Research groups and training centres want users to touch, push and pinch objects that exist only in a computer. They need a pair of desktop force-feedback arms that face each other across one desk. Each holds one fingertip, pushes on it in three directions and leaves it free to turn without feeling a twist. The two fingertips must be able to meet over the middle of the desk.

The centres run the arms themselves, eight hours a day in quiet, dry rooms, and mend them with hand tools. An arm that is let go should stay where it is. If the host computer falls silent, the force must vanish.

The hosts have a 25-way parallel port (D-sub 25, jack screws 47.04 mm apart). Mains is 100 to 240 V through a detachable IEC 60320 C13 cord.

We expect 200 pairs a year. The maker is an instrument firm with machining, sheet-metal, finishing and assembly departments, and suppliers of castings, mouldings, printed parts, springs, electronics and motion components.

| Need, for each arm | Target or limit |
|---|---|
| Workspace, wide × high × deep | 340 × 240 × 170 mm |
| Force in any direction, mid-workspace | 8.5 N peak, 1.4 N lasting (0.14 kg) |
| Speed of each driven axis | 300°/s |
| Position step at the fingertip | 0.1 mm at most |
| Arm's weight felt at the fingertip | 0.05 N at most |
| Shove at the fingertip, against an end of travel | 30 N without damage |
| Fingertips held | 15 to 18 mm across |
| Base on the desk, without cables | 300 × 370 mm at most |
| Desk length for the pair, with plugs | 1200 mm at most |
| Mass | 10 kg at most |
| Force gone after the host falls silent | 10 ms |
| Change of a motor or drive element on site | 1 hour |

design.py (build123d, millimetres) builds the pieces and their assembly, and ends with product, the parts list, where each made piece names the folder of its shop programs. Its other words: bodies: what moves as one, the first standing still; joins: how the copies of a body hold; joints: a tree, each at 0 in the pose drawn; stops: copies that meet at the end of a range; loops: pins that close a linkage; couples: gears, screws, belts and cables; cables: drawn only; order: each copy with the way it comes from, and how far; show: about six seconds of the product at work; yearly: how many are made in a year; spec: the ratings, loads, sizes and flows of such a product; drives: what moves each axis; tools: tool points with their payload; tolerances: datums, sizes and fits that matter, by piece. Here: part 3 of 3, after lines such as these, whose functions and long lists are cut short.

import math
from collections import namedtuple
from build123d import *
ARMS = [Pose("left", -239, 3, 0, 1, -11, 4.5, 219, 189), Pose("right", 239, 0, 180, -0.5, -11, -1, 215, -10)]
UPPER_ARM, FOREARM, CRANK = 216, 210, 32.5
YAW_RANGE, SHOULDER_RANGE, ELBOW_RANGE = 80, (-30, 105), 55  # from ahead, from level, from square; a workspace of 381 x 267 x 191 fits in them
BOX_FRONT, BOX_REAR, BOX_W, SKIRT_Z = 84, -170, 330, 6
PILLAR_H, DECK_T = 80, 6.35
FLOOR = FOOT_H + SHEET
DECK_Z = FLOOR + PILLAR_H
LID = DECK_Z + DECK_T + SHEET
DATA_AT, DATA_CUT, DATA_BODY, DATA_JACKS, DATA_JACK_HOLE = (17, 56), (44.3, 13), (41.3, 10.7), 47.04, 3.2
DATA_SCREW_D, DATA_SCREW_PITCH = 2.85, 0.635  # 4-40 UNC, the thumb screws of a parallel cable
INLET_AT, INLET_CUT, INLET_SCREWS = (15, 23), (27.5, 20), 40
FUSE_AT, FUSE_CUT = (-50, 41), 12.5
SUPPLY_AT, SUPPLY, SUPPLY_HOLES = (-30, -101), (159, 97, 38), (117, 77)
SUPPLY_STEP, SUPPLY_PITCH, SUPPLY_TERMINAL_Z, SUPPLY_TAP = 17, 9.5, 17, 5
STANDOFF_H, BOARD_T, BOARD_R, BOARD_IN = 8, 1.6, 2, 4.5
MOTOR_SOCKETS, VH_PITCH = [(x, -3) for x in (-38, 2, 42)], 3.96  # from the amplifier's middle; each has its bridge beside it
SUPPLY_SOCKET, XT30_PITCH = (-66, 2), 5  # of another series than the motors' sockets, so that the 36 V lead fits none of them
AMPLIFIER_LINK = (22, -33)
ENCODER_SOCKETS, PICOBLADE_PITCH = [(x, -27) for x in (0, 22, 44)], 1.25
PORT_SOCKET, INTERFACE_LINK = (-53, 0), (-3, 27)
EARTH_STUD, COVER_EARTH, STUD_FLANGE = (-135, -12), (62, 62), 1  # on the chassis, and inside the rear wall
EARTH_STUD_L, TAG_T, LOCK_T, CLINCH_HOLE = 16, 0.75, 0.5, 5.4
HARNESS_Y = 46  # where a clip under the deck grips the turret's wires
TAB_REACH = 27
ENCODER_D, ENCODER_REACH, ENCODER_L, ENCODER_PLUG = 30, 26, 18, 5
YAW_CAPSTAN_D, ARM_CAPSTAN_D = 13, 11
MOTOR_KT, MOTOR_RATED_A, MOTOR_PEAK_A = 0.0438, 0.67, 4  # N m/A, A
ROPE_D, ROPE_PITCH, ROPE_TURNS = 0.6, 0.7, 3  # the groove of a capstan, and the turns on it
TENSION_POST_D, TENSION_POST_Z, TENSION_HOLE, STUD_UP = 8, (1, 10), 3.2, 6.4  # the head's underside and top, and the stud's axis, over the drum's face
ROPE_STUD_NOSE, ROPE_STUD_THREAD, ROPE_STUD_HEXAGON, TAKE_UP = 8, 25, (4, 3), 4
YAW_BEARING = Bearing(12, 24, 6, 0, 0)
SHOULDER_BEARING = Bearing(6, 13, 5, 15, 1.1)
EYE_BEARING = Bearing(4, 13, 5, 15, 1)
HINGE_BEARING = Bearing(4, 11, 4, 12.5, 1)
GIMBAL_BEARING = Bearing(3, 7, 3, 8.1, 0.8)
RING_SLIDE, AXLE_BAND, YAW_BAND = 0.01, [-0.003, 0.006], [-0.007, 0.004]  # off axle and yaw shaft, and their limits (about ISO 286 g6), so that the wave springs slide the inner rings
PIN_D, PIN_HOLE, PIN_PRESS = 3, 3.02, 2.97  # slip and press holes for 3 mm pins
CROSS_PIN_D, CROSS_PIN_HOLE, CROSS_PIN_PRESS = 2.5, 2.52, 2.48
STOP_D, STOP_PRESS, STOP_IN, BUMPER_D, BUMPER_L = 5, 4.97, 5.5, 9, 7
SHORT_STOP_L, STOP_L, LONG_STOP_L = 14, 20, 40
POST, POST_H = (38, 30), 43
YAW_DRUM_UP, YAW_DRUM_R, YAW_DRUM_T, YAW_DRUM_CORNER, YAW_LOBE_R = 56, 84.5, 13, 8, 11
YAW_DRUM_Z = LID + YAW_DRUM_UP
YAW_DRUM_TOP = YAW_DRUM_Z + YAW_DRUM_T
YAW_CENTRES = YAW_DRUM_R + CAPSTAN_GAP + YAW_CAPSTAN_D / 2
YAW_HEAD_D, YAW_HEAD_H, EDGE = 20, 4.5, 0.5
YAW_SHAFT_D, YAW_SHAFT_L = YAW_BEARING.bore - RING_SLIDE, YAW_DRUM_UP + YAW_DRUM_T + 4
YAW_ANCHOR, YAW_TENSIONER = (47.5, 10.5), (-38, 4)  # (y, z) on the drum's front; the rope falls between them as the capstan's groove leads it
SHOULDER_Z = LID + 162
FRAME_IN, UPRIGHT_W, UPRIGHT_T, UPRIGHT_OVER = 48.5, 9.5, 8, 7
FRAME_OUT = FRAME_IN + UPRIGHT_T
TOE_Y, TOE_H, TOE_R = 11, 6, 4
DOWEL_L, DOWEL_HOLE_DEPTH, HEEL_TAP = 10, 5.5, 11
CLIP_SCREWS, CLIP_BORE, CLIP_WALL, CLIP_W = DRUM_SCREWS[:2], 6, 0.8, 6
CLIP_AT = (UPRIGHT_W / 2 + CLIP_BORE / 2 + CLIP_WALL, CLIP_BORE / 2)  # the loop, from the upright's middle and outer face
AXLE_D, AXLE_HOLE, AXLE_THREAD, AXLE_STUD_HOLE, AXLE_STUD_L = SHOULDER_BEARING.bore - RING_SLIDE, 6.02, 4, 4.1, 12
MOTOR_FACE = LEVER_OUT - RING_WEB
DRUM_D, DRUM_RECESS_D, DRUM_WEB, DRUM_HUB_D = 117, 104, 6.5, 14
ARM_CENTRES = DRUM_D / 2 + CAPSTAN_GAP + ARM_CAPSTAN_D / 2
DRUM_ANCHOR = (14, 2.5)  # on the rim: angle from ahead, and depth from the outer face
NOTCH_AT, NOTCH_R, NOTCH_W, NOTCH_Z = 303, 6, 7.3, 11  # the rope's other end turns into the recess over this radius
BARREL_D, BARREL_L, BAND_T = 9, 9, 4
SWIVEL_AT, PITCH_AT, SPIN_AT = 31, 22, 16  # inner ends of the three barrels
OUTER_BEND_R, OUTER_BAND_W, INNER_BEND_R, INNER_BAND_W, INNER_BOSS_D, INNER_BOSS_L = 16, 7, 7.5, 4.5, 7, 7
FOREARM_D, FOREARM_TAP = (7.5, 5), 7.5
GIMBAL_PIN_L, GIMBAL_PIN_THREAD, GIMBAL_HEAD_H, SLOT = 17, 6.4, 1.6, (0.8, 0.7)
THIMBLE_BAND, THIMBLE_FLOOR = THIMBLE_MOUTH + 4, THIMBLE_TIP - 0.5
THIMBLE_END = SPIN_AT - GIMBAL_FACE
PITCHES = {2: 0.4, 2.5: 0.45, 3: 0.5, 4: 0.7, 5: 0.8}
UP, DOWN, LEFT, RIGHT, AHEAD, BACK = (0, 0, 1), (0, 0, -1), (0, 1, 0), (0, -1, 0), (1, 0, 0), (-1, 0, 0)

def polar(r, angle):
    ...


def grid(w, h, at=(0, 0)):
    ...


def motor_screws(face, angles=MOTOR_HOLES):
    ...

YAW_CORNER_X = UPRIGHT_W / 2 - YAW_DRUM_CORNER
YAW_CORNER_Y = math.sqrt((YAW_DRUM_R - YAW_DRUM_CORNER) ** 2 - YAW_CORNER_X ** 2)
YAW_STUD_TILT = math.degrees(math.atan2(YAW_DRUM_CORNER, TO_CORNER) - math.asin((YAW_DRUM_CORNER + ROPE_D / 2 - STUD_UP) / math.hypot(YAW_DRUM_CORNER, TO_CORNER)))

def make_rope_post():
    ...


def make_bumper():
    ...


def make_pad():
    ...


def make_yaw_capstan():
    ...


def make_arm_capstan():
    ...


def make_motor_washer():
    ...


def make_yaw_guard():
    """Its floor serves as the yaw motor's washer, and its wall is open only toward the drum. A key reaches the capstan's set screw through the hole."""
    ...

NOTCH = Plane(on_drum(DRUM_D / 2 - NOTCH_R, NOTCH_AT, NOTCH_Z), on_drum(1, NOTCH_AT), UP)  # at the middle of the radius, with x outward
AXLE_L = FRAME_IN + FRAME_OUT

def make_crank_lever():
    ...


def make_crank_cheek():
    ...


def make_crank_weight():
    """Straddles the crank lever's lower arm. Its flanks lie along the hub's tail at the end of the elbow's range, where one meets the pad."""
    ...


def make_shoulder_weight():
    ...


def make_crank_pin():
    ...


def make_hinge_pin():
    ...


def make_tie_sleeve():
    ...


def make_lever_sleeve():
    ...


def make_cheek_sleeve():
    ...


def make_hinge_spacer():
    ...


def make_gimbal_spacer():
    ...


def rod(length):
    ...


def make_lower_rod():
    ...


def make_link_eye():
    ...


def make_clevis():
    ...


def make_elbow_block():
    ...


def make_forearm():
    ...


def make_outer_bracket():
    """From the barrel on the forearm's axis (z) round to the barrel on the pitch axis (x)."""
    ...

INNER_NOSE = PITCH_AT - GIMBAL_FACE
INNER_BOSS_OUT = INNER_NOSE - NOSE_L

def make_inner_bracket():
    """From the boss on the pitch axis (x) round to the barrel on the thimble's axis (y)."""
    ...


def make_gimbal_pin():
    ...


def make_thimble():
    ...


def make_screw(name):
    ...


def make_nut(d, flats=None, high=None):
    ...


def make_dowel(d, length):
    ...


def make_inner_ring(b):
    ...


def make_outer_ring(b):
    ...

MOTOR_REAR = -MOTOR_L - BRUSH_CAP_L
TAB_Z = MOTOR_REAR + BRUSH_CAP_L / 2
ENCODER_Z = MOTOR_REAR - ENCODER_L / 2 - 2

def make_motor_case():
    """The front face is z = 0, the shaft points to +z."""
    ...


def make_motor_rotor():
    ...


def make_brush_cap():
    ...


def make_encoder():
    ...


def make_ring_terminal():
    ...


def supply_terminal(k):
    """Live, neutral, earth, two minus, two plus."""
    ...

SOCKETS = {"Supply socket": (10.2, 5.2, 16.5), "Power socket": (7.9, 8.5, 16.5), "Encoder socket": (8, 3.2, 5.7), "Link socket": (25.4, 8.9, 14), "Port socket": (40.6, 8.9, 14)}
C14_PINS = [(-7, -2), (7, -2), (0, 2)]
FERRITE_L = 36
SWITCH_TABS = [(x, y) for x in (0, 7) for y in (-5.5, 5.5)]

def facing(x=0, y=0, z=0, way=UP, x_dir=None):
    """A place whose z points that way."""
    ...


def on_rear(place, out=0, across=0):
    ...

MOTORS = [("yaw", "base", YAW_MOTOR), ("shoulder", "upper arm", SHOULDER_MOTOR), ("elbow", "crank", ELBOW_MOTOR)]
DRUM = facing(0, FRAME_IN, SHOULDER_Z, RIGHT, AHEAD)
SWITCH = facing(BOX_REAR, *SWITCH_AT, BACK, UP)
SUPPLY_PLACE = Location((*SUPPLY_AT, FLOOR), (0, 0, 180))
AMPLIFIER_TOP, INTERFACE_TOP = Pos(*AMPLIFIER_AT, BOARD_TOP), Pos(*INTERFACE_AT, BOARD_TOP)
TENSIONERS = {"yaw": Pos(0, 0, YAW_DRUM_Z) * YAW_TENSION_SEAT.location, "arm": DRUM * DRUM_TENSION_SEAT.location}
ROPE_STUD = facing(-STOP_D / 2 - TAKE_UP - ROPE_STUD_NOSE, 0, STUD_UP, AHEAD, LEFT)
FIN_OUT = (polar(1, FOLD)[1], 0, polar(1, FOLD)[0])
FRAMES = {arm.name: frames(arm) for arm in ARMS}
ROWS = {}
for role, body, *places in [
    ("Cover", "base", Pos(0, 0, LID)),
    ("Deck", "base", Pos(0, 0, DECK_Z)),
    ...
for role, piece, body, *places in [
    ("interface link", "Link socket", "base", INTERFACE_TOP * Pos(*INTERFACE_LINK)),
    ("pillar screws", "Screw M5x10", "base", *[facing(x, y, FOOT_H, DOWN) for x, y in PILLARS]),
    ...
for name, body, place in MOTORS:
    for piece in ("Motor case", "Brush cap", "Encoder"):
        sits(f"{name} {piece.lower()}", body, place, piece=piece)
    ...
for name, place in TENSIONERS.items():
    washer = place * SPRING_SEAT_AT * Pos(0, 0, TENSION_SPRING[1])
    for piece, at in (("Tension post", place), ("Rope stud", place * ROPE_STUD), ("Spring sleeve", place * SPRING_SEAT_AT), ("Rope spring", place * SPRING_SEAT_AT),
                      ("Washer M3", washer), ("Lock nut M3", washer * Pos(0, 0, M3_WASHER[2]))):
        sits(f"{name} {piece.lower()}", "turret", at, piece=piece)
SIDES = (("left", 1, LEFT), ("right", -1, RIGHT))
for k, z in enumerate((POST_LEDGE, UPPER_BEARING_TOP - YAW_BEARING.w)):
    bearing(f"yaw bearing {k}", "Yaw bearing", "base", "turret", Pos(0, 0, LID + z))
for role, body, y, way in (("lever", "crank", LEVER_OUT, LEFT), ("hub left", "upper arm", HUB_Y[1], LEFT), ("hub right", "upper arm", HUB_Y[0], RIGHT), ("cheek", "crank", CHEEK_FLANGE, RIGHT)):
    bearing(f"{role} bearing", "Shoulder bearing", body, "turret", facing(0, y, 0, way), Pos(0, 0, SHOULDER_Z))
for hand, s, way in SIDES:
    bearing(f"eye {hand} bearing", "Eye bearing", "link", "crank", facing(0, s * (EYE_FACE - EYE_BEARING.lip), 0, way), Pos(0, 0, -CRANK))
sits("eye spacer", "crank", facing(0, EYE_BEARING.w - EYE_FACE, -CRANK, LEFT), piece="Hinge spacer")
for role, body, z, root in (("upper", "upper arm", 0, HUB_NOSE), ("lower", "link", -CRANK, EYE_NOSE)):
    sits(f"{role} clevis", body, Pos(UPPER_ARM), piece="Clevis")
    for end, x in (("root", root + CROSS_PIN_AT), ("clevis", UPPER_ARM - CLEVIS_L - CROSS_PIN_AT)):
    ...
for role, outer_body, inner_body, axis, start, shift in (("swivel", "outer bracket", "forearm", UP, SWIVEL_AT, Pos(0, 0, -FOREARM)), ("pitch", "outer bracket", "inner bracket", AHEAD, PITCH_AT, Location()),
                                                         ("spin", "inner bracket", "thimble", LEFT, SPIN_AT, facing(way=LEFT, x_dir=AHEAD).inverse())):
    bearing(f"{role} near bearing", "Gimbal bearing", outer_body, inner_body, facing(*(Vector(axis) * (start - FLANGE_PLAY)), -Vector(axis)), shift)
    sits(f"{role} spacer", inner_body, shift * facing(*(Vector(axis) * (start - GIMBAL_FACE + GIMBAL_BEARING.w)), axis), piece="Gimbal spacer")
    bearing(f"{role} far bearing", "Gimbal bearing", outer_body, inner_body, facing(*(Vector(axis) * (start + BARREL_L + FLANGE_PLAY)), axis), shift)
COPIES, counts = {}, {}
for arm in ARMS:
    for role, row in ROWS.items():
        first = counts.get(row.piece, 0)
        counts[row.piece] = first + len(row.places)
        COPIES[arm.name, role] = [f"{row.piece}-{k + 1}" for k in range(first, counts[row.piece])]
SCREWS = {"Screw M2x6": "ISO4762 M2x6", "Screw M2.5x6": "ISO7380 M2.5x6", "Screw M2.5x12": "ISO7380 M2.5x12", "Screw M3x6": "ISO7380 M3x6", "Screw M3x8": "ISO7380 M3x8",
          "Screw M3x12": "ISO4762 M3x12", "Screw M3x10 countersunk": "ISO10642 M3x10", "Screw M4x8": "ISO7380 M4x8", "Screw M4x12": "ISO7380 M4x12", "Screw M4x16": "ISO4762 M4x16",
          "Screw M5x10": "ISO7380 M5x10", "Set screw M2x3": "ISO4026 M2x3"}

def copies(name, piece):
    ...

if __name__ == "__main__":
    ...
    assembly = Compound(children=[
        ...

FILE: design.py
        *copies("Shoulder weight", make_shoulder_weight()),  # Shoulder weight
        *copies("Pad", make_pad()),  # Pad
        *copies("Crank lever", make_crank_lever()),  # Crank lever
        *copies("Crank weight", make_crank_weight()),  # Crank weight
        *copies("Crank cheek", make_crank_cheek()),  # Crank cheek
        *copies("Crank pin", make_crank_pin()),  # Crank pin
        *copies("Tie sleeve", make_tie_sleeve()),  # Tie sleeve
        *copies("Lever sleeve", make_lever_sleeve()),  # Lever sleeve
        *copies("Cheek sleeve", make_cheek_sleeve()),  # Cheek sleeve
        *copies("Link eye", make_link_eye()),  # Link eye
        *copies("Lower rod", make_lower_rod()),  # Lower rod
        *copies("Elbow block", make_elbow_block()),  # Elbow block
        *copies("Forearm", make_forearm()),  # Forearm
        *copies("Outer bracket", make_outer_bracket()),  # Outer bracket
        *copies("Inner bracket", make_inner_bracket()),  # Inner bracket
        *copies("Thimble", make_thimble()),  # Thimble
        *copies("Screw M5x10", make_screw(SCREWS["Screw M5x10"])),  # Screw M5x10
        *copies("Screw M4x8", make_screw(SCREWS["Screw M4x8"])),  # Screw M4x8
        *copies("Screw M4x12", make_screw(SCREWS["Screw M4x12"])),  # Screw M4x12
        *copies("Screw M3x6", make_screw(SCREWS["Screw M3x6"])),  # Screw M3x6
        *copies("Screw M3x8", make_screw(SCREWS["Screw M3x8"])),  # Screw M3x8
        *copies("Ring terminal", make_ring_terminal()),  # Ring terminal
        *copies("Nut M4", make_nut(4)),  # Nut M4
        *copies("Screw M3x10 countersunk", make_screw(SCREWS["Screw M3x10 countersunk"])),  # Screw M3x10 countersunk
        *copies("Nut M3", make_nut(3)),  # Nut M3
        *copies("Screw M4x16", make_screw(SCREWS["Screw M4x16"])),  # Screw M4x16
        *copies("Screw M3x12", make_screw(SCREWS["Screw M3x12"])),  # Screw M3x12
        *copies("Bumper", make_bumper()),  # Bumper
        *copies("Rope post", make_rope_post()),  # Rope post
        *copies("Dowel", make_dowel(PIN_D, DOWEL_L)),  # Dowel
        *copies("Cross pin", make_dowel(CROSS_PIN_D, DOWEL_L)),  # Cross pin
        *copies("Short stop dowel", make_dowel(STOP_D, SHORT_STOP_L)),  # Short stop dowel
        *copies("Stop dowel", make_dowel(STOP_D, STOP_L)),  # Stop dowel
        *copies("Long stop dowel", make_dowel(STOP_D, LONG_STOP_L)),  # Long stop dowel
        *copies("Screw M2.5x12", make_screw(SCREWS["Screw M2.5x12"])),  # Screw M2.5x12
        *copies("Screw M2.5x6", make_screw(SCREWS["Screw M2.5x6"])),  # Screw M2.5x6
        *copies("Gimbal pin", make_gimbal_pin()),  # Gimbal pin
        *copies("Motor case", make_motor_case()),  # Motor case
        *copies("Brush cap", make_brush_cap()),  # Brush cap
        *copies("Encoder", make_encoder()),  # Encoder
        *copies("Motor washer", make_motor_washer()),  # Motor washer
        *copies("Yaw guard", make_yaw_guard()),  # Yaw guard
        *copies("Screw M2x6", make_screw(SCREWS["Screw M2x6"])),  # Screw M2x6
        *copies("Motor rotor", make_motor_rotor()),  # Motor rotor
        *copies("Yaw capstan", make_yaw_capstan()),  # Yaw capstan
        *copies("Set screw M2x3", make_screw(SCREWS["Set screw M2x3"])),  # Set screw M2x3
        *copies("Arm capstan", make_arm_capstan()),  # Arm capstan
        *copies("Yaw bearing outer ring", make_outer_ring(YAW_BEARING)),  # Yaw bearing outer ring
        *copies("Yaw bearing inner ring", make_inner_ring(YAW_BEARING)),  # Yaw bearing inner ring
        *copies("Shoulder bearing outer ring", make_outer_ring(SHOULDER_BEARING)),  # Shoulder bearing outer ring
        *copies("Shoulder bearing inner ring", make_inner_ring(SHOULDER_BEARING)),  # Shoulder bearing inner ring
        *copies("Eye bearing outer ring", make_outer_ring(EYE_BEARING)),  # Eye bearing outer ring
        *copies("Eye bearing inner ring", make_inner_ring(EYE_BEARING)),  # Eye bearing inner ring
        *copies("Hinge bearing outer ring", make_outer_ring(HINGE_BEARING)),  # Hinge bearing outer ring
        *copies("Hinge bearing inner ring", make_inner_ring(HINGE_BEARING)),  # Hinge bearing inner ring
        *copies("Hinge spacer", make_hinge_spacer()),  # Hinge spacer
        *copies("Gimbal spacer", make_gimbal_spacer()),  # Gimbal spacer
        *copies("Clevis", make_clevis()),  # Clevis
        *copies("Hinge pin", make_hinge_pin()),  # Hinge pin
        *copies("Gimbal bearing outer ring", make_outer_ring(GIMBAL_BEARING)),  # Gimbal bearing outer ring
        *copies("Gimbal bearing inner ring", make_inner_ring(GIMBAL_BEARING)),  # Gimbal bearing inner ring
    ])


# ================================================================ the product

FIXED = ("base", "ferrite")


def body_name(arm, body):
    return "frame" if body in FIXED else f"{arm.name} {body}"


def point(arm, body, p=(0, 0, 0)):
    return [round(v, 3) for v in (FRAMES[arm.name][body] * Pos(p)).position]


def direction(arm, body, way):
    frame = FRAMES[arm.name][body]
    return [round(v, 6) for v in ((frame * Pos(way)).position - frame.position).normalized()]


def one(arm, role, k=0):
    return COPIES[arm.name, role][k]


def thread(male, d, start, end, pitch=None):
    return {"male": male, "d": d, "pitch": pitch or PITCHES[d], "from": list(start), "to": list(end)}


def made(name, material, finish, **more):
    return {name: {"folder": name.lower().replace(" ", "_"), "material": material, "finish": finish, **more}}


def bought(name, what, material, finish, grams, **more):
    return {name: {"bought": what, "material": material, "finish": finish, "grams": grams, **more}}


ALUMINIUM, HARD_ALUMINIUM, STAINLESS, BLACK = "aluminium 6061-T6", "aluminium 7075-T6", "stainless steel 303", "black anodised"
MOTOR = "brushed DC motor 25 x 54.5, ironless rotor, 7.3 ohm, 43.8 mNm/A, 0.67 A continuous, with 1000-line optical encoder"
SWITCH_NAME = "double-pole mains rocker switch, snap-in, 250 V 6 A"
FUSE_NAME = "panel fuse holder M12 with fuse 5 x 20, T 4 A 250 V"
PIECES = {
    **made("Cover", "steel DC01", "#141416 paint"), **made("Deck", "aluminium 5052-H32", "aluminium"), **made("Chassis", "steel DC01", "zinc steel"),
    **made("Amplifier board", "FR4", "green"), **made("Interface board", "FR4", "green"),
    **{k: v for name in ("Post", "Motor arm", "Yaw guard", "Yaw collar", "Yaw drum", "Drum upright", "Free upright", "Shoulder drum", "Arm hub", "Upper rod", "Lower rod", "Link eye")
       for k, v in made(name, ALUMINIUM, BLACK).items()},
    **{k: v for name in ("Crank lever", "Crank cheek", "Clevis", "Elbow block", "Forearm", "Outer bracket", "Inner bracket")
       for k, v in made(name, HARD_ALUMINIUM, BLACK).items()},
    **{k: v for name in ("Axle spacer", "Long spacer", "Tie sleeve", "Lever sleeve", "Cheek sleeve", "Hinge spacer", "Gimbal spacer", "Rope post", "Tension post", "Spring sleeve")
       for k, v in made(name, STAINLESS, "stainless steel").items()},
    **{k: v for name in ("Yaw shaft", "Shoulder weight", "Crank weight") for k, v in made(name, "free-cutting steel 11SMnPb30", "blackened steel").items()},
    **made("Yaw spacer", ALUMINIUM, "aluminium"),
    **made("Yaw capstan", ALUMINIUM, "aluminium"), **made("Arm capstan", ALUMINIUM, "aluminium"), **made("Motor washer", "stainless steel 304", "stainless steel"),
    **made("Axle", STAINLESS, "stainless steel"), **made("Crank pin", "stainless steel 420", "stainless steel"), **made("Hinge pin", STAINLESS, "stainless steel"),
    **made("Gimbal pin", "stainless steel 420", "stainless steel", threads=[thread(True, 3, (0, 0, -GIMBAL_PIN_L), (0, 0, GIMBAL_PIN_THREAD - GIMBAL_PIN_L))]),
    **made("Thimble", "acetal (POM)", "black plastic", threads=[thread(False, 3, (0, 0, THIMBLE_END), (0, 0, THIMBLE_FLOOR))]),
    **made("Bumper", "rubber NBR", "black rubber"), **made("Pad", "rubber NBR", "black rubber"),
    **bought("Rope spring", "compression spring 1 x 6.5, free length 11.4, ends ground, 13 N/mm, 45 N at 8", "stainless steel", "stainless steel", 0.6),
    **bought("Rope stud", "swaged threaded terminal M3 x 25 for 0.6 mm wire rope, with hexagon 4", "stainless steel", "stainless steel", 1.5,
             threads=[thread(True, 3, (0, 0, ROPE_STUD_NOSE), (0, 0, ROPE_STUD_NOSE + ROPE_STUD_THREAD))]),
    **{name: {"bought": size, "finish": "stainless steel"} for name, size in SCREWS.items()},
    **{name: {"bought": size, "finish": "stainless steel"} for name, size in (("Nut M3", "ISO4032 M3"), ("Nut M4", "ISO4032 M4"), ("Lock nut M3", "ISO10511 M3"), ("Washer M3", "ISO7089 M3"),
       ("Dowel", f"ISO2338 {PIN_D}x{DOWEL_L}"), ("Cross pin", f"ISO2338 {CROSS_PIN_D}x{DOWEL_L}"),
       ("Short stop dowel", f"ISO2338 {STOP_D}x{SHORT_STOP_L}"), ("Stop dowel", f"ISO2338 {STOP_D}x{STOP_L}"), ("Long stop dowel", f"ISO2338 {STOP_D}x{LONG_STOP_L}"),
       ("Lock washer", "DIN137 M4"), ("Clinch nut", "CLINCH M4"), ("Standoff", f"STANDOFF M3x{STANDOFF_H}"), ("Earth stud", f"STUD M4x{EARTH_STUD_L}"))},
    "Yaw bearing outer ring": {"bought": "BEARING 6901"}, "Yaw bearing inner ring": {"bought": "BEARING 6901"},
    **{k: v for kind, what, rating, grams in (("Shoulder", "F686ZZ 6 x 13 x 5", 440, 3), ("Eye", "F624ZZ 4 x 13 x 5", 485, 3.5), ("Hinge", "F694ZZ 4 x 11 x 4", 350, 1.9), ("Gimbal", "F683ZZ 3 x 7 x 3", 130, 0.5))
       for part, share in (("outer", 0.7), ("inner", 0.3))
       for k, v in bought(f"{kind} bearing {part} ring", f"flanged ball bearing {what}, shielded, chrome steel, static rating {rating} N", "steel", "bright steel", round(grams * share, 2)).items()},
    **bought("Yaw wave washer", "multi-turn wave spring 15.6 x 12.4, free height 6, 30 N at 3.0", "stainless steel", "stainless steel", 0.5),
    **bought("Axle spring", "multi-turn wave spring 9.3 x 7.7, free height 3.8, 31 N at 2.0", "stainless steel", "stainless steel", 0.1, flexible=True),
    **bought("Yaw shim", "shim ring 12 x 18 x 0.5, steel, DIN 988", "steel", "bright steel", 0.55),
    **bought("Circlip", "shaft circlip DIN 471 12 x 1, groove 11.5 x 1.1", "spring steel", "blackened spring steel", 0.5),
    **bought("Motor case", MOTOR, "steel", "#26262a paint", 121, threads=[thread(False, 2, p, p + Vector(0, 0, -3.2)) for p in motor_screws(Plane.XY)]),
    **bought("Motor rotor", MOTOR, "steel", "stainless steel", 4), **bought("Brush cap", MOTOR, "copper", "#8a8a8e plastic", 5), **bought("Encoder", MOTOR, "pc", "#1c1e20 plastic", 17),
    **bought("Wire bush", "slit cable bush for a 9 mm hole, 7.4 bore, flanged, nylon", "pa66", "black plastic", 0.25),

    **bought("Wire clip", "P-clip 6 mm, nylon, for M2.5", "pa66", "black plastic", 0.2),
    **bought("Pillar", "male-female hexagon standoff M5 x 80 + 6, 8 across flats, steel", "steel", "zinc steel", 33,
             threads=[thread(True, 5, (0, 0, PILLAR_H), (0, 0, PILLAR_H + 6)), thread(False, 5, (0, 0, 0), (0, 0, 12))]),
    **bought("Weld stud", "weld stud M4 x 8, ISO 13918 PT", "steel", "copper", 0.9, threads=[thread(True, 4, (0, 0, STUD_FLANGE), (0, 0, 8))]),
    **bought("Foot", "rubber foot 20 x 8 with steel washer, screw hole M4", "rubber", "black rubber", 4),
    **bought("Ring terminal", "crimp ring terminal M4, uninsulated, 0.5-1.5 mm2", "copper, tinned", "tin", 0.7),
    **bought("Supply", "enclosed power supply 36 V 150 W, 4.3 A, 15 A peak for 5 s, 159 x 97 x 38", "aluminium", "aluminium", 580, threads=[thread(False, 3, (x, y, 0), (x, y, SUPPLY_TAP)) for x, y in grid(*SUPPLY_HOLES)]),
    **{k: v for name, what, finish, grams in (("Supply socket", "AMASS XT30 2-way, 15 A", "yellow plastic", 2), ("Power socket", "JST VH 2-way, 10 A", "white plastic", 1),
                                              ("Encoder socket", "Molex PicoBlade 5-way", "white plastic", 0.2),
                                              ("Link socket", "IDC 14-way", "grey plastic", 3), ("Port socket", "IDC 26-way", "grey plastic", 5))
       for k, v in bought(name, f"keyed board connector {what}, with its plug", "pa66", finish, grams).items()},
    **bought("Inlet", "IEC appliance inlet C14, 10 A, screwed, 4.8 mm tabs", "pa6", "black plastic", 12),
    **bought("Mains plug", "IEC C13 connector of the mains cord, 10 A 250 V", "pvc", "black plastic", 25),
    **bought("Data socket", "D-sub 25 connector for ribbon cable", "steel", "nickel", 10),
    **bought("Jack post", "D-sub jack post 6 high, 4-40 UNC inside, stud M3 x 7", "brass", "nickel", 1,
             threads=[thread(True, 3, (0, 0, 0), (0, 0, -7)), thread(False, DATA_SCREW_D, (0, 0, 6), (0, 0, 1.5), DATA_SCREW_PITCH)]),
    **bought("Data plug", "D-sub 25 plug of the parallel cable, moulded, with thumb screws", "pvc", "#ddd8c8 plastic", 35),
    **bought("Ferrite", "ferrite sleeve 19 x 36 on the parallel cable", "ferrite", "#2a2c30 plastic", 30),
    **bought("Switch housing", SWITCH_NAME, "pa66", "black plastic", 4.9), **bought("Switch rocker", SWITCH_NAME, "pa66", "black plastic", 1.6),
    **bought("Fuse holder", FUSE_NAME, "pa66", "black plastic", 5, threads=[thread(True, 12, (0, 0, 0), (0, 0, -10), 1)]),
    **bought("Fuse nut", "panel nut M12 x 1 of the fuse holder", "pa66", "black plastic", 0.4, threads=[thread(False, 12, (0, 0, 0), (0, 0, 3), 1)]),
}
PIECES["Forearm"]["threads"] = [thread(False, 3, (0, 0, 0), (0, 0, FOREARM_TAP))]
PIECES["Inner bracket"]["threads"] = [thread(False, 3, (INNER_NOSE, 0, 0), (INNER_BOSS_OUT - INNER_BOSS_L, 0, 0))]

YAW_RATIO = (2 * YAW_DRUM_R + ROPE_D) / YAW_CAPSTAN_D  # the rope lies half sunk in the capstan's groove
ARM_RATIO = (DRUM_D + ROPE_D) / ARM_CAPSTAN_D


def joints(arm):
    def hinge(name, on, moves, axis, where=(0, 0, 0), **more):
        return {"name": f"{arm.name} {name}", "type": "hinge", "on": body_name(arm, on), "moves": body_name(arm, moves), "at": point(arm, moves, where), "axis": direction(arm, moves, axis), **more}

    bent = arm.forearm - arm.shoulder
    free = {"holds_by": "hand", "after": {f"{arm.name} yaw": 40, f"{arm.name} shoulder": 25}}
    return [
        hinge("yaw", "base", "turret", UP, (0, 0, LID + POST_H / 2), range=[-YAW_RANGE - arm.yaw, YAW_RANGE - arm.yaw]),
        hinge("shoulder", "turret", "upper arm", RIGHT, range=[a - arm.shoulder for a in SHOULDER_RANGE]),
        hinge("elbow", "upper arm", "forearm", RIGHT, range=[-ELBOW_RANGE - bent, ELBOW_RANGE - bent]),
        hinge("crank", "turret", "crank", RIGHT),  # crank and link follow the parallelogram; the crank's stop ends the elbow's range early while the shoulder is under -11
        hinge("link", "crank", "link", RIGHT),
        hinge("swivel", "forearm", "outer bracket", UP, (0, 0, SWIVEL_AT + BARREL_L / 2), **free),
        hinge("pitch", "outer bracket", "inner bracket", AHEAD, (PITCH_AT + BARREL_L / 2, 0, 0), **free),
        hinge("spin", "inner bracket", "thimble", UP, (0, 0, SPIN_AT + BARREL_L / 2), **free),
        *[hinge(f"{name} motor", body, f"{name} rotor", UP) for name, body, _ in MOTORS],
        hinge("switch", "base", "rocker", LEFT, range=[0, 20], holds_by=[one(arm, "Switch rocker"), one(arm, "Switch housing")]),
    ]


def stops(arm):
    ends = {joint["name"]: joint.get("range") for joint in joints(arm)}
    meeting = {"yaw": [(("yaw bumper",), ("Yaw drum",))] * 2, "shoulder": [(("drum bumpers", k), ("hub stop",)) for k in (1, 2)],
               "elbow": [(("Pad", 1), ("Crank weight",)), (("Pad", 0), ("Crank lever",))]}
    return [{"joint": f"{arm.name} {name}", "at": at, "between": [one(arm, *role) for role in pair]} for name, pairs in meeting.items() for at, pair in zip(ends[f"{arm.name} {name}"], pairs)]


def couples(arm):
    return [{"follows": f"{arm.name} {motor} motor", "drive": f"{arm.name} {joint}", "ratio": round(ratio, 3), "cable": True}
            for motor, joint, ratio in (("yaw", "yaw", -YAW_RATIO), ("shoulder", "shoulder", -ARM_RATIO), ("elbow", "crank", -ARM_RATIO))]


def drives(arm):
    return [{"joint": f"{arm.name} {name}", "by": [one(arm, f"{name} motor case"), one(arm, f"{name} rotor")], "rated": round(MOTOR_KT * MOTOR_RATED_A * ratio, 2),
             "peak": round(MOTOR_KT * MOTOR_PEAK_A * ratio, 2), "speed": 300, "brake": False, **more}
            for name, ratio, more in (("yaw", YAW_RATIO, {}), ("shoulder", ARM_RATIO, {}), ("elbow", ARM_RATIO, {"with": f"{arm.name} shoulder"}))]


def joins(arm):
    """Glue is retaining compound in bores, epoxy in the rods and the forearm, and cyanoacrylate under the bumpers and pads.

    The compound is a weak grade under the capstans, so that they pull off, and a wicking one round the bearings of cheek, eye, hinges and gimbal, which goes on when their nuts and pins are tight.
    While it cures, a spring fork draws the two flanges of each pair apart with 5 N, and the cheek's flange away from the cheek, so that these bearings run without play.
    Screws, nuts and pins above the lid go in with thread locker, and the thimble's pin with cyanoacrylate.
    """
    pairs = [*[(role, "Chassis", "press") for role in ("Standoff", "Earth stud", "Clinch nut")], ("Weld stud", "Cover", "weld"), ("Switch housing", "Cover", "snap"),
             ("Mains plug", "Inlet", "press"), ("Data plug", "Data socket", "press"),  # plugged by hand, and held by contact springs and thumb screws
             *[(role, "Amplifier board", "solder") for role in ("Supply socket", "Power socket", "Link socket")],
             *[(role, "Interface board", "solder") for role in ("interface link", "Encoder socket", "Port socket")],
             ("foot dowels", "Post", "press"), ("cap dowel", "Post", "press"), *[(f"yaw bearing {k}", "Post", "glue") for k in range(2)],
             ("yaw stop", "Motor arm", "press"), ("hub stop", "Arm hub", "press"), ("crank stop", "Crank lever", "press"), ("Shoulder weight", "hub stop", "press"),
             ("yaw bumper", "yaw stop", "glue"), ("Pad", "Arm hub", "glue"),
             ("Yaw shaft", "Yaw drum", "press"), ("Wire bush", "Yaw shaft", "press"), ("Circlip", "Yaw shaft", "snap"),
             *[(role, "Yaw drum", "press") for role in ("yaw anchor", "yaw tension post", "toe dowels")],
             *[(role, "Shoulder drum", "press") for role in ("arm anchor", "arm tension post", "drum stops", "drum dowel")],
             ("upper root pin", "Arm hub", "press"), ("lower root pin", "Link eye", "press"), *[(f"{role} clevis pin", f"{role} clevis", "press") for role in ("upper", "lower")],
             ("Upper rod", "Arm hub", "glue"), ("Upper rod", "upper clevis", "glue"), ("Lower rod", "Link eye", "glue"), ("Lower rod", "lower clevis", "glue"), ("Forearm", "Elbow block", "glue"),
             ("Crank pin", "Crank lever", "press"), ("lever bearing", "Crank lever", "glue"), ("cheek bearing", "Crank cheek", "glue"),
             *[(f"{role} {hand} bearing", seat, "glue") for role, seat in (("hub", "Arm hub"), ("eye", "Link eye"), ("upper", "upper clevis"), ("lower", "lower clevis")) for hand, *_ in SIDES],
             *[(f"{role} {end} bearing", seat, "glue") for role, seat in (("swivel", "Outer bracket"), ("pitch", "Outer bracket"), ("spin", "Inner bracket")) for end in ("near", "far")],
             *[(f"{name} capstan", f"{name} rotor", "glue") for name, *_ in MOTORS]]
    return [*[[copy, one(arm, other), how] for role, other, how in pairs for copy in COPIES[arm.name, role]],
            *[[bumper, stop, "glue"] for bumper, stop in zip(COPIES[arm.name, "drum bumpers"], COPIES[arm.name, "drum stops"])]]


# ---- ropes and wires: each is a list of (body, point, direction) in the bodies' own frames
# The ropes' crimped end loops, the wires' insulated push-on tabs and the ties that bind the motor leads to the encoders aren't drawn
# The turret's leads are ready-made: each encoder's goes down the yaw shaft with its 8 x 3.2 board plug ahead, and each motor's comes up with its tabs ahead.

def placed(body, place, p, way):
    return body, (place * Pos(Vector(p))).position, (place * Pos(Vector(way))).position - place.position


def round_drum(drum, r, small, centres, start, end, z, hand, capstans):
    """A rope's way along a rim, from one angle and height to another angle, and round each capstan (motor, angle on the drum, and the drum's frame and its angle in the motor's body).

    It climbs evenly all along, at the slope of the capstans' groove, and so runs straight into that groove wherever a capstan stands.
    """
    lap, span = math.degrees(math.acos((r + small) / centres)), math.sqrt(centres ** 2 - (r + small) ** 2)
    slope, sweep, steps, out = hand * ROPE_PITCH / (math.tau * small), 360 * ROPE_TURNS - 2 * lap, 4 * ROPE_TURNS, []
    height = lambda a: z + slope * r * math.radians(a - start)

    def along_rim(first, last):
        count = max(1, round((last - first) / 15))
        return [placed("turret", drum, (*polar(r, a), height(a)), polar(1, a + 90)) for k in range(count + 1) for a in [first + (last - first) * k / count]]

    at = start
    for motor, angle, frame, bearing_angle in capstans:
        body, seat = next(m[1:] for m in MOTORS if m[0] == motor)
        out += along_rim(at, angle - 2 * lap)
        entry, rise = height(angle - lap) + slope * span, slope * small * math.radians(sweep)
        for k in range(steps + 1):
            a = bearing_angle + 180 - lap - sweep * k / steps
            p = Vector(*polar(centres, bearing_angle), entry + rise * k / steps) + Vector(polar(small, a))
            out.append(placed(*((f"{motor} rotor", seat.inverse() * frame) if 0 < k < steps else (body, frame)), p, polar(1, a - 90)))
        z, at = z + entry + rise + slope * span - height(angle + lap), angle + 2 * lap
    return out + along_rim(at, end)


def round_corner(place, centre, r, angles):
    return [placed("turret", place, Vector(centre) + Vector(polar(r + ROPE_D / 2, a)), polar(1, a + 90)) for a in angles]


def into_stud(name):
    return placed("turret", TENSIONERS[name] * ROPE_STUD, (0, 0, 0), UP)


def yaw_rope():
    drum, (y, high), low = Pos(0, 0, YAW_DRUM_Z), YAW_ANCHOR, YAW_TENSIONER[1]
    start = math.degrees(math.atan2(YAW_CORNER_Y, YAW_CORNER_X))
    return [placed("turret", drum, ((UPRIGHT_W + ROPE_D) / 2, y + (PIN_D + ROPE_D) / 2, high), LEFT), *round_corner(drum, (YAW_CORNER_X, YAW_CORNER_Y, high), YAW_DRUM_CORNER, (0, 45)),
            *round_drum(drum, YAW_DRUM_R + ROPE_D / 2, YAW_CAPSTAN_D / 2, YAW_CENTRES, start, 360 - start, high, -1, [("yaw", 180, drum, 180)]),
            *round_corner(drum, (YAW_CORNER_X, -YAW_CORNER_Y, low), YAW_DRUM_CORNER, (310, 360 - YAW_STUD_TILT)), into_stud("yaw")]


def arm_rope(arm):
    r, (angle, z), lever = (DRUM_D + ROPE_D) / 2, DRUM_ANCHOR, facing(0, FRAME_IN, 0, RIGHT, AHEAD)
    capstans = [("elbow", 90 + arm.forearm, lever, 90), ("shoulder", 180 + arm.shoulder, lever, 180)]
    return [*round_drum(DRUM, r, ARM_CAPSTAN_D / 2, ARM_CENTRES, angle + math.degrees((PIN_D + ROPE_D) / 2 / r), NOTCH_AT, z, 1, capstans),
            *round_corner(DRUM * NOTCH.location, (0, 0, DRUM_WEB + STUD_UP - NOTCH_Z), NOTCH_R, (45, 90)), into_stud("arm")]


WIRE_D, SIGNAL_D, MAINS_D, DATA_D, CORD_D = 1.3, 2, 2.2, 7, 6.5
LEADS = {  # how far behind the box, y, z, direction
    ("left", "data"): [(70, 200, DATA_D / 2, LEFT)], ("left", "mains"): [(76, 60, 12, (0, 1, -0.2)), (50, 200, CORD_D / 2, LEFT)],
    ("right", "data"): [(126, -70, 38, (0.2, -1, -0.2)), (62, -285, DATA_D / 2, (0.3, -1, 0))], ("right", "mains"): [(80, -36, 16, (-0.25, -1, -0.1)), (90, -130, 8, (-0.2, -1, -0.05)), (105, -200, CORD_D / 2, (-0.25, -1, 0))]}
LOOP_Y = MOTOR_FACE + ENCODER_Z


def beside(path, across, over):
    """A strand beside a path whose points also give the way across it."""
    return [(body, Vector(p) + Vector(s).normalized() * across + Vector(way).normalized().cross(Vector(s).normalized()) * over, way) for body, p, way, s in path]


def trunk():
    """Down the free upright, along its toe, through the yaw shaft, free to twist below it, through the clip under the deck, and round a service loop."""
    x, y, over = CLIP_AT[0], CLIP_AT[1] - FRAME_OUT, YAW_DRUM_TOP + TOE_H + 3.8
    clip = DECK_Z - CLIP_WALL - CLIP_AT[1]
    turret = [((x, y, SHOULDER_Z - CLIP_SCREWS[0] + 4), DOWN), ((x, y, SHOULDER_Z - CLIP_SCREWS[1] - 4), DOWN), ((x, y, over + 9), DOWN), ((x, y + 13, over - 4), LEFT),
              ((x - 1, y + 25, over - 1), (-0.5, 1, 0.25)), ((0, -15, over), LEFT), ((0, -8.5, over), LEFT), ((0, 0, over - 8.5), DOWN), ((0, 0, YAW_DRUM_TOP - YAW_SHAFT_L - 2), DOWN)]
    base = [((0, 0, DECK_Z - 12), DOWN), ((0, 11, DECK_Z - 23), LEFT), ((0, HARNESS_Y - 5, clip), LEFT), ((0, HARNESS_Y + 5, clip), LEFT),
            ((0, 110, DECK_Z - 8), LEFT), ((0, 122, DECK_Z - 19), DOWN), ((0, 110, DECK_Z - 30), RIGHT), ((0, 88, DECK_Z - 30), RIGHT)]
    return [(body, p, way, AHEAD) for body, path in (("turret", turret), ("base", base)) for p, way in path]


def socket_top(board, where, name, across=0):
    return "base", (board * Pos(where[0] + across, where[1], SOCKETS[name][2])).position, DOWN


def motor_wires():
    """Two wires and an encoder cable from each motor to the boards, as (diameter, finish, points)."""
    out = []
    loops = {"shoulder": [("upper arm", (-20, LOOP_Y - 2, 10), (1, 0, 1), (-1, 0, 1)), ("turret", (3, LOOP_Y - 3, SHOULDER_Z + 16), (1, 0, -0.2), (0.2, 0, 1)),
                          ("turret", (15, LOOP_Y - 5, SHOULDER_Z - 2), (-0.1, -0.3, -1), (1, 0, -0.1))],
             "elbow": [("crank", (31, LOOP_Y - 1, 22), (0.7, 0, -1), (1, 0, 0.7)), ("turret", (39, LOOP_Y - 3, SHOULDER_Z + 3), (-0.2, -0.1, -1), (1, 0, -0.2)),
                       ("turret", (23, LOOP_Y - 7, SHOULDER_Z - 9), (-1, -0.3, -0.4), (0.4, 0, -1))]}
    for k, (name, body, place) in enumerate(MOTORS):
        lane = -1 if name == "shoulder" else 1
        rest = lambda across, over: beside(loops[name], 0, 1.1 * over + (across - lane) * 1.2) + beside(trunk(), across, over) if name in loops else []
        plug = placed(body, place, (ENCODER_REACH + ENCODER_PLUG, 0, ENCODER_Z), AHEAD)
        drop = [("base", (x, y, DECK_Z - z), way) for x, y, z, way in ((-44, -22, 12, RIGHT), (-34, -95, 14, RIGHT), (-20, -108, 22, AHEAD), (-5, -85, 30, LEFT))] if name == "yaw" else []
        out.append((SIGNAL_D, "dark grey plastic", [plug, *drop, *rest(1.05 * lane, 0), socket_top(INTERFACE_TOP, ENCODER_SOCKETS[k], "Encoder socket")]))
        for s in (-1, 1):
            lead = [placed(body, place, (0.4, s * (ENCODER_D / 2 + 2), TAB_Z), AHEAD), placed(body, place, (ENCODER_REACH - 4, s * (ENCODER_D / 2 + 1), ENCODER_Z + 2), (1, -0.3 * s, -0.5))]
            if name == "yaw":
                lead = [placed(body, place, (0, s * (TAB_REACH - 3), MOTOR_REAR), DOWN), placed(body, place, (8 + 4 * s, s * (TAB_REACH - 3) + 10, MOTOR_REAR - 24), (0.3, 1, 0)),
                        *[("base", (2 * s - 68, y, DECK_Z - z), way) for y, z, way in ((112, 14, LEFT), (122, 23, DOWN), (108, 32, RIGHT), (84, 32, RIGHT))]]
            out.append((WIRE_D, "black plastic", [*lead, *rest(0.7 * lane, 1.7 * s), socket_top(AMPLIFIER_TOP, MOTOR_SOCKETS[k], "Power socket", 2 * s)]))
    return out


def base_wires():
    """What runs from the cover to the chassis has a loop, so that the chassis comes down far enough to unplug it."""
    inlet, fuse = on_rear(INLET_AT), on_rear(FUSE_AT)
    leave = lambda place, x, y, z: placed("base", place, (x, y, z), DOWN)
    enter = lambda place, x, y, z: placed("base", place, (x, y, z), UP)
    via = lambda x, y, z, way: ("base", (x, y, FLOOR + z), way)
    terminal = lambda k, s=-1: placed("base", SUPPLY_PLACE, Vector(supply_terminal(k)) + Vector(3.3, 0, 1.3), (s, 0, 0))
    tag = lambda role, s: placed("base", ROWS[role].places[0], (17, 0, 1.7), (s, 0, 0))
    switch = lambda k, how: how(SWITCH, *SWITCH_TABS[k], -20)
    tab = lambda k: leave(inlet, *C14_PINS[k], -24)
    loop = lambda z: [via(-140, -56, z - 4, (-0.3, -1, 0.1)), via(-150, -108, z, RIGHT), via(-141, -118, z, AHEAD), via(-132, -108, z, LEFT)]
    link = lambda board, where: socket_top(board, where, "Link socket")[:2]
    return [
        (MAINS_D, "brown plastic", [tab(0), via(-116, -10, 18, (0.2, -1, 0.4)), via(-114, -44, 32, (0, -1, 0.2)), enter(fuse, 0, -3, -37)]),
        (MAINS_D, "brown plastic", [leave(fuse, 0, 3, -37), via(-122, -42, 39, (-0.2, 1, 0)), switch(3, enter)]),
        (MAINS_D, "blue plastic", [tab(1), via(-134, -8, 23, (0, -1, 0.9)), switch(2, enter)]),
        (MAINS_D, "brown plastic", [switch(1, leave), via(-137, -32, 23, RIGHT), *loop(27), via(-131, -72, 24, (0.1, 1, -0.1)), terminal(0)]),
        (MAINS_D, "blue plastic", [switch(0, leave), via(-141, -41, 20, (0, -1, -0.4)), *loop(20), via(-130, -82, 19, (0.1, 1, 0)), terminal(1)]),
        (MAINS_D, "green plastic", [tab(2), via(-132, 28, 15, LEFT), via(-134, 88, 14, LEFT), via(-143, 97, 11, BACK), via(-150, 86, 7, RIGHT), via(-136, 30, 3, (0.1, -1, 0)), tag("inlet tag", -1)]),
        (MAINS_D, "green plastic", [tag("supply tag", 1), via(-130, -64, 9, (0.2, -1, 0.1)), terminal(2)]),
        (MAINS_D, "green plastic", [tag("bonding tag", 1), via(-122, 40, 16, (0, 1, 0.4)), via(-130, 105, 52, (-0.2, 1, 0.3)), via(-145, 115, 52, (-1, 0, -0.3)), via(-156, 80, 24, (-0.2, -1, -0.4)),
                                    tag("cover tag", -1)]),
        *[(MAINS_D, finish, [terminal(k, 1), via(-119 - 2 * s, -88, 46 + 2 * s, LEFT), via(-116 - 2 * s, 40, 46 + 2 * s, (0.2, 1, 0)), socket_top(AMPLIFIER_TOP, SUPPLY_SOCKET, "Supply socket", -s * XT30_PITCH / 2)])
          for k, s, finish in ((4, -1, "black plastic"), (5, 1, "red plastic"))],
        (1, "grey plastic", [(*link(AMPLIFIER_TOP, AMPLIFIER_LINK), UP), via(-8, 22, 31, RIGHT), (*link(INTERFACE_TOP, INTERFACE_LINK), DOWN)]),
        (1, "grey plastic", [leave(on_rear(DATA_AT), 0, 0, -12), via(-120, 8, 46, (1, -0.3, 0)), via(-30, -14, 49, AHEAD), via(-20, -14, 41, DOWN), via(-32, -14, 33, BACK),
                             socket_top(INTERFACE_TOP, PORT_SOCKET, "Port socket")]),
    ]


def outer_leads(arm):
    """The parallel cable and the mains cord, which run off to the back of the desk."""
    rear = lambda place, out: placed("base", on_rear(place), (0, 0, out), UP)
    lie = lambda name: [("base", (BOX_REAR - out, y, z), way) for out, y, z, way in LEADS[arm.name, name]]
    return [(DATA_D, "#ddd8c8 plastic", [rear(DATA_AT, 52), *[("ferrite", (0, 0, z), UP) for z in (0, FERRITE_L)], *lie("data")]), (CORD_D, "black rubber", [rear(INLET_AT, 51), *lie("mains")])]


def cables(arm):
    runs = [(ROPE_D, "stainless steel", yaw_rope()), (ROPE_D, "stainless steel", arm_rope(arm)), *motor_wires(), *base_wires(), *outer_leads(arm)]
    return [{"d": d, "finish": finish, "through": [[body_name(arm, body), point(arm, body, Vector(p)), direction(arm, body, Vector(way))] for body, p, way in run]} for d, finish, run in runs]


def order(arm):
    def put(role, body=None, way=None, travel=30, only=None):
        names = [f"@{arm.name} {role[1:]}"] if role[0] == "@" else [copy for part in role.split("+") for copy in COPIES[arm.name, part]]
        names = names if only is None else names[only]
        return {"put": names, "from": direction(arm, body, way), "travel": travel} if way else {"put": names}

    def rings(role, body, way, travel=20):
        return put(f"{role}+{role} inner", body, way, travel)

    def pair(role, body, way=LEFT, ends=("right", "left")):
        return [rings(f"{role} {ends[0]} bearing", body, -Vector(way), 10), put(f"{role} spacer", body, way, 20), rings(f"{role} {ends[1]} bearing", body, way)]

    def group(name, *steps):
        return {"group": f"{arm.name} {name}", "steps": list(steps)}

    def motor(name):
        axis = f"{name} rotor"
        return [put(f"{name} motor case+{name} rotor+{name} brush cap+{name} encoder", axis, DOWN, 80), put(f"{name} washer", axis, UP), put(f"{name} screws", axis, UP),
                put(f"{name} capstan", axis, UP), put(f"{name} set screw", axis, AHEAD, 12)]

    def outward(role, way):
        return placed("turret", ROWS[role].places[0], (0, 0, 0), way)[2]

    def tensioner(name):
        """The rope comes with its stud swaged on; the post is pressed in with all of this on it."""
        along = outward(f"{name} tension post", AHEAD)
        return group(f"{name} tensioner", put(f"{name} tension post"), put(f"{name} rope stud", "turret", -along),
                     *[put(f"{name} {role}", "turret", along) for role in ("spring sleeve", "rope spring", "washer m3", "lock nut m3")])

    def rod(role, body, tube):
        return [put(tube, body, AHEAD), put(f"{role} clevis", body, AHEAD), put(f"{role} root pin+{role} clevis pin", body, RIGHT)]

    first, second = slice(0, 1), slice(1, 2)
    return [
        put("Cover", "base", UP if arm is ARMS[1] else None), put("Weld stud", "base", AHEAD), put("Deck", "base", DOWN, 100), put("harness clip", "base", DOWN), put("harness screw", "base", DOWN),
        group("post", put("Post"), put("foot dowels", "base", DOWN), put("cap dowel", "base", UP), rings("yaw bearing 0", "base", UP, 50), put("Yaw spacer", "base", UP, 50), rings("yaw bearing 1", "base", UP), put("Motor arm", "base", UP),
              put("cap screws", "base", UP), put("yaw stop", "base", UP), put("yaw bumper", "base", UP)),
        put("@post", "base", UP), put("post screws", "base", DOWN), *motor("yaw"),
        tensioner("arm"), tensioner("yaw"),
        group("shoulder drum", put("Shoulder drum"), put("drum dowel+drum stops", "turret", RIGHT), put("drum bumpers", "turret", RIGHT),
              put("arm anchor", "turret", outward("arm anchor", UP)), put("@arm tensioner", "turret", RIGHT)),
        group("crank lever", put("Crank lever"), rings("lever bearing", "crank", LEFT), put("crank stop", "crank", LEFT), *motor("elbow"), put("Crank pin", "crank", RIGHT),
              put("lever nuts", "crank", LEFT), put("Crank weight", "crank", RIGHT), put("weight screw", "crank", LEFT)),
        group("upper arm", put("Arm hub"), *[rings(f"hub {hand} bearing", "upper arm", way) for hand, _, way in SIDES], put("hub stop", "upper arm", LEFT, 40), put("Shoulder weight", "upper arm", RIGHT, 50),
              put("Pad", "upper arm", FIN_OUT, only=first), put("Pad", "upper arm", DOWN, only=second), *motor("shoulder"), *rod("upper", "upper arm", "Upper rod")),
        group("link", put("Link eye"), *rod("lower", "link", "Lower rod"), *pair("eye", "link")),
        group("cheek", put("Crank cheek"), rings("cheek bearing", "crank", RIGHT)),
        group("shoulder", put("Drum upright"), put("@shoulder drum", "turret", RIGHT), put("drum screws", "turret", LEFT), put("Axle", "turret", RIGHT, 60), put("axle nut", "turret", LEFT),
              put("Axle spacer", "turret", RIGHT, 100, first), put("@crank lever", "turret", RIGHT, 120), put("Axle spacer", "turret", RIGHT, 100, second), put("Lever sleeve", "turret", RIGHT, 100),
              put("@link", "turret", RIGHT, 100), put("@upper arm", "turret", RIGHT, 120), put("Axle spacer", "turret", RIGHT, 50, slice(2, 3)), put("Cheek sleeve+Tie sleeve", "turret", RIGHT, 90),
              put("@cheek", "turret", RIGHT, 50), put("cheek nuts", "turret", RIGHT), put("Long spacer", "turret", RIGHT), put("Axle spring", "turret", RIGHT),
              put("Free upright", "turret", RIGHT), put("axle screw", "turret", RIGHT), put("Wire clip", "turret", RIGHT), put("clip screws", "turret", RIGHT)),
        group("turret", put("Yaw drum"), put("Yaw shaft", "turret", UP, 80), put("toe dowels", "turret", UP), put("yaw anchor", "turret", AHEAD), put("@yaw tensioner", "turret", outward("yaw tension post", UP)),
              put("Yaw collar", "turret", DOWN, 70), put("@shoulder", "turret", UP), put("heel screws+toe screws", "turret", DOWN)),
        put("@turret", "base", UP, 80), put("Yaw wave washer", "base", DOWN), put("Yaw shim", "base", DOWN), put("Circlip", "base", DOWN),
        put("Wire bush", "base", UP, 12, first), put("Wire bush", "base", DOWN, only=second),
        group("outer bracket", put("Outer bracket"), *pair("swivel", "outer bracket", UP, ("near", "far")), *pair("pitch", "outer bracket", AHEAD, ("near", "far"))),
        group("thimble", put("Inner bracket"), *pair("spin", "thimble", UP, ("near", "far")), put("spin pin", "thimble", UP), put("Thimble", "thimble", DOWN)),
        group("forearm", put("Elbow block"), put("Forearm", "forearm", DOWN), put("@outer bracket", "forearm", DOWN), put("swivel pin", "forearm", DOWN, 20),
              put("pitch pin", "outer bracket", AHEAD), put("@thimble", "outer bracket", BACK, 10)),
        put("@forearm", "upper arm", AHEAD, 15), put("upper pin+lower pin", "upper arm", LEFT),
        *[rings(f"{role} {hand} bearing", "upper arm", way) for role in ("upper", "lower") for hand, _, way in SIDES],
        *[put(f"{role} nuts", "upper arm", way, only=slice(k, k + 1)) for role in ("upper", "lower") for k, (_, _, way) in enumerate(SIDES)],
        put("Inlet+Data socket+Fuse holder", "base", BACK, 45), put("Switch housing+Switch rocker", "base", BACK), put("inlet screws+Jack post", "base", BACK),
        put("rear nuts", "base", AHEAD, 12), put("Fuse nut", "base", AHEAD, 40), *[put(f"cover {role}", "base", AHEAD) for role in ("tag", "washer", "nut")], put("Pillar", "base", DOWN),
        group("amplifier", put("Amplifier board"), put("Supply socket+Power socket+Link socket", "base", UP)),
        group("interface", put("Interface board"), put("interface link+Encoder socket+Port socket", "base", UP)),
        group("chassis", put("Chassis"), put("Standoff+Earth stud", "base", DOWN), put("Clinch nut", "base", UP),
              put("@amplifier", "base", UP), put("@interface", "base", UP), put("board screws", "base", UP), put("Supply", "base", UP), put("supply screws", "base", DOWN),
              *[put(role, "base", UP) for role in ("inlet tag", "earth washer", "earth nut", "supply tag", "bonding tag", "bonding washer", "bonding nut")],
              put("Foot", "base", DOWN), put("foot screws", "base", DOWN)),
        put("@chassis", "base", DOWN, 60), put("pillar screws", "base", DOWN), put("Mains plug+Data plug", "base", BACK), put("Ferrite", "ferrite", UP),
    ]


def both(yaw, shoulder, elbow, **gimbal):
    """A move of the two arms toward each other, mirrored about the middle of the desk."""
    move = {"left yaw": yaw, "right yaw": -yaw}
    for arm in ARMS:
        move |= {f"{arm.name} {name}": angle for name, angle in dict(shoulder=shoulder, elbow=elbow, **gimbal).items()}
    return move


product = {
    "name": "Pair of desktop force-feedback arms",
    "yearly": 200,
    "pieces": PIECES,
    "tolerances": {name: {"datums": [[(d + step) / 4, 0, 0], [d / 2, 0, -length / 2]], "features": [{"at": [d / 2, 0, -length / 2], "size": band}]}
                   for name, d, step, length, band in (("Axle", AXLE_D, AXLE_THREAD, AXLE_L, AXLE_BAND), ("Yaw shaft", YAW_SHAFT_D, YAW_HEAD_D, YAW_SHAFT_L, YAW_BAND))},
    "bodies": {"frame": [copy for (_, role), names in COPIES.items() if ROWS[role].body in FIXED for copy in names],
               **{body_name(arm, body): [copy for role, row in ROWS.items() if row.body == body for copy in COPIES[arm.name, role]] for arm in ARMS for body in FRAMES[arm.name] if body not in FIXED}},
    "joins": [join for arm in ARMS for join in joins(arm)],
    "joints": [joint for arm in ARMS for joint in joints(arm)],
    "stops": [stop for arm in ARMS for stop in stops(arm)],
    "loops": [{"between": [body_name(arm, "link"), body_name(arm, "forearm")], "at": point(arm, "link", (UPPER_ARM, 0, 0)), "axis": direction(arm, "link", RIGHT)} for arm in ARMS],
    "couples": [couple for arm in ARMS for couple in couples(arm)],
    "drives": [drive for arm in ARMS for drive in drives(arm)],
    "tools": [{"on": one(arm, "Thimble"), "at": point(arm, "thimble"), "payload_kg": 0.14} for arm in ARMS],
    # Rails of each arm:
    #   mains, 100 to 240 V, 4 A: inlet, fuse in the live core, two-pole switch, supply; earth to the chassis stud, and from there to supply and cover.
    #   36 V, 4.3 A lasting and 15 A for 5 s (all three motors at their peak): supply to the amplifier board, by two wires and an XT30 plug of 15 A; each bridge has a slow fuse of 2.5 A.
    #   12 V, 1 A: converter on the amplifier board; feeds the gate drivers.
    #   5 V, 1 A: converter on the amplifier board; feeds its current loops, and by the 14-way ribbon the interface board and the encoders.
    # Yaw, shoulder and elbow motor: one four-quadrant bridge each, 4 A peak and 0.67 A lasting, by two wires to its VH socket on the amplifier board.
    # The interface reads the three currents, works out each winding's heat, and lowers the current to the lasting one at 100 C; a PTC fuse in each motor's lead stands behind that.
    # Their encoders: one quadrature counter each on the interface board, by a shielded four-core cable. The host: 26-way ribbon to the data socket.
    # There are no brakes: the interface's watchdog turns all twelve transistors off when the host falls silent, and the switch cuts the supply.
    # The stop button, at the host's end of the parallel cables, breaks both strobe wires and so trips both watchdogs; the bridges stay off until the host starts them anew.
    "cables": [cable for arm in ARMS for cable in cables(arm)],
    "order": [step for arm in ARMS for step in order(arm)],
    "show": [
        {"move": both(0, 28, -42), "seconds": 1},
        {"move": both(0, 28, -33, swivel=30), "seconds": 0.6},
        {"move": both(-32, 36, -38, swivel=60, pitch=25), "seconds": 1.2},
        {"move": both(32, 36, -38, swivel=-40, pitch=-25, spin=90), "seconds": 1.5},
        {"move": both(0, 66, -62), "seconds": 1},
        {"move": both(0, 0, 0, swivel=0, pitch=0, spin=0), "seconds": 1.2},
    ],
    "spec": {"grams": 18000, "volts": 230, "watts": 300,  # 9 kg an arm, a rough figure; 150 W an arm
             "loads": [{"on": one(arm, "Thimble"), "newtons": 8.5, "way": direction(arm, "base", way), "at": point(arm, "thimble")} for arm, way in zip(ARMS, (LEFT, BACK))]},
}
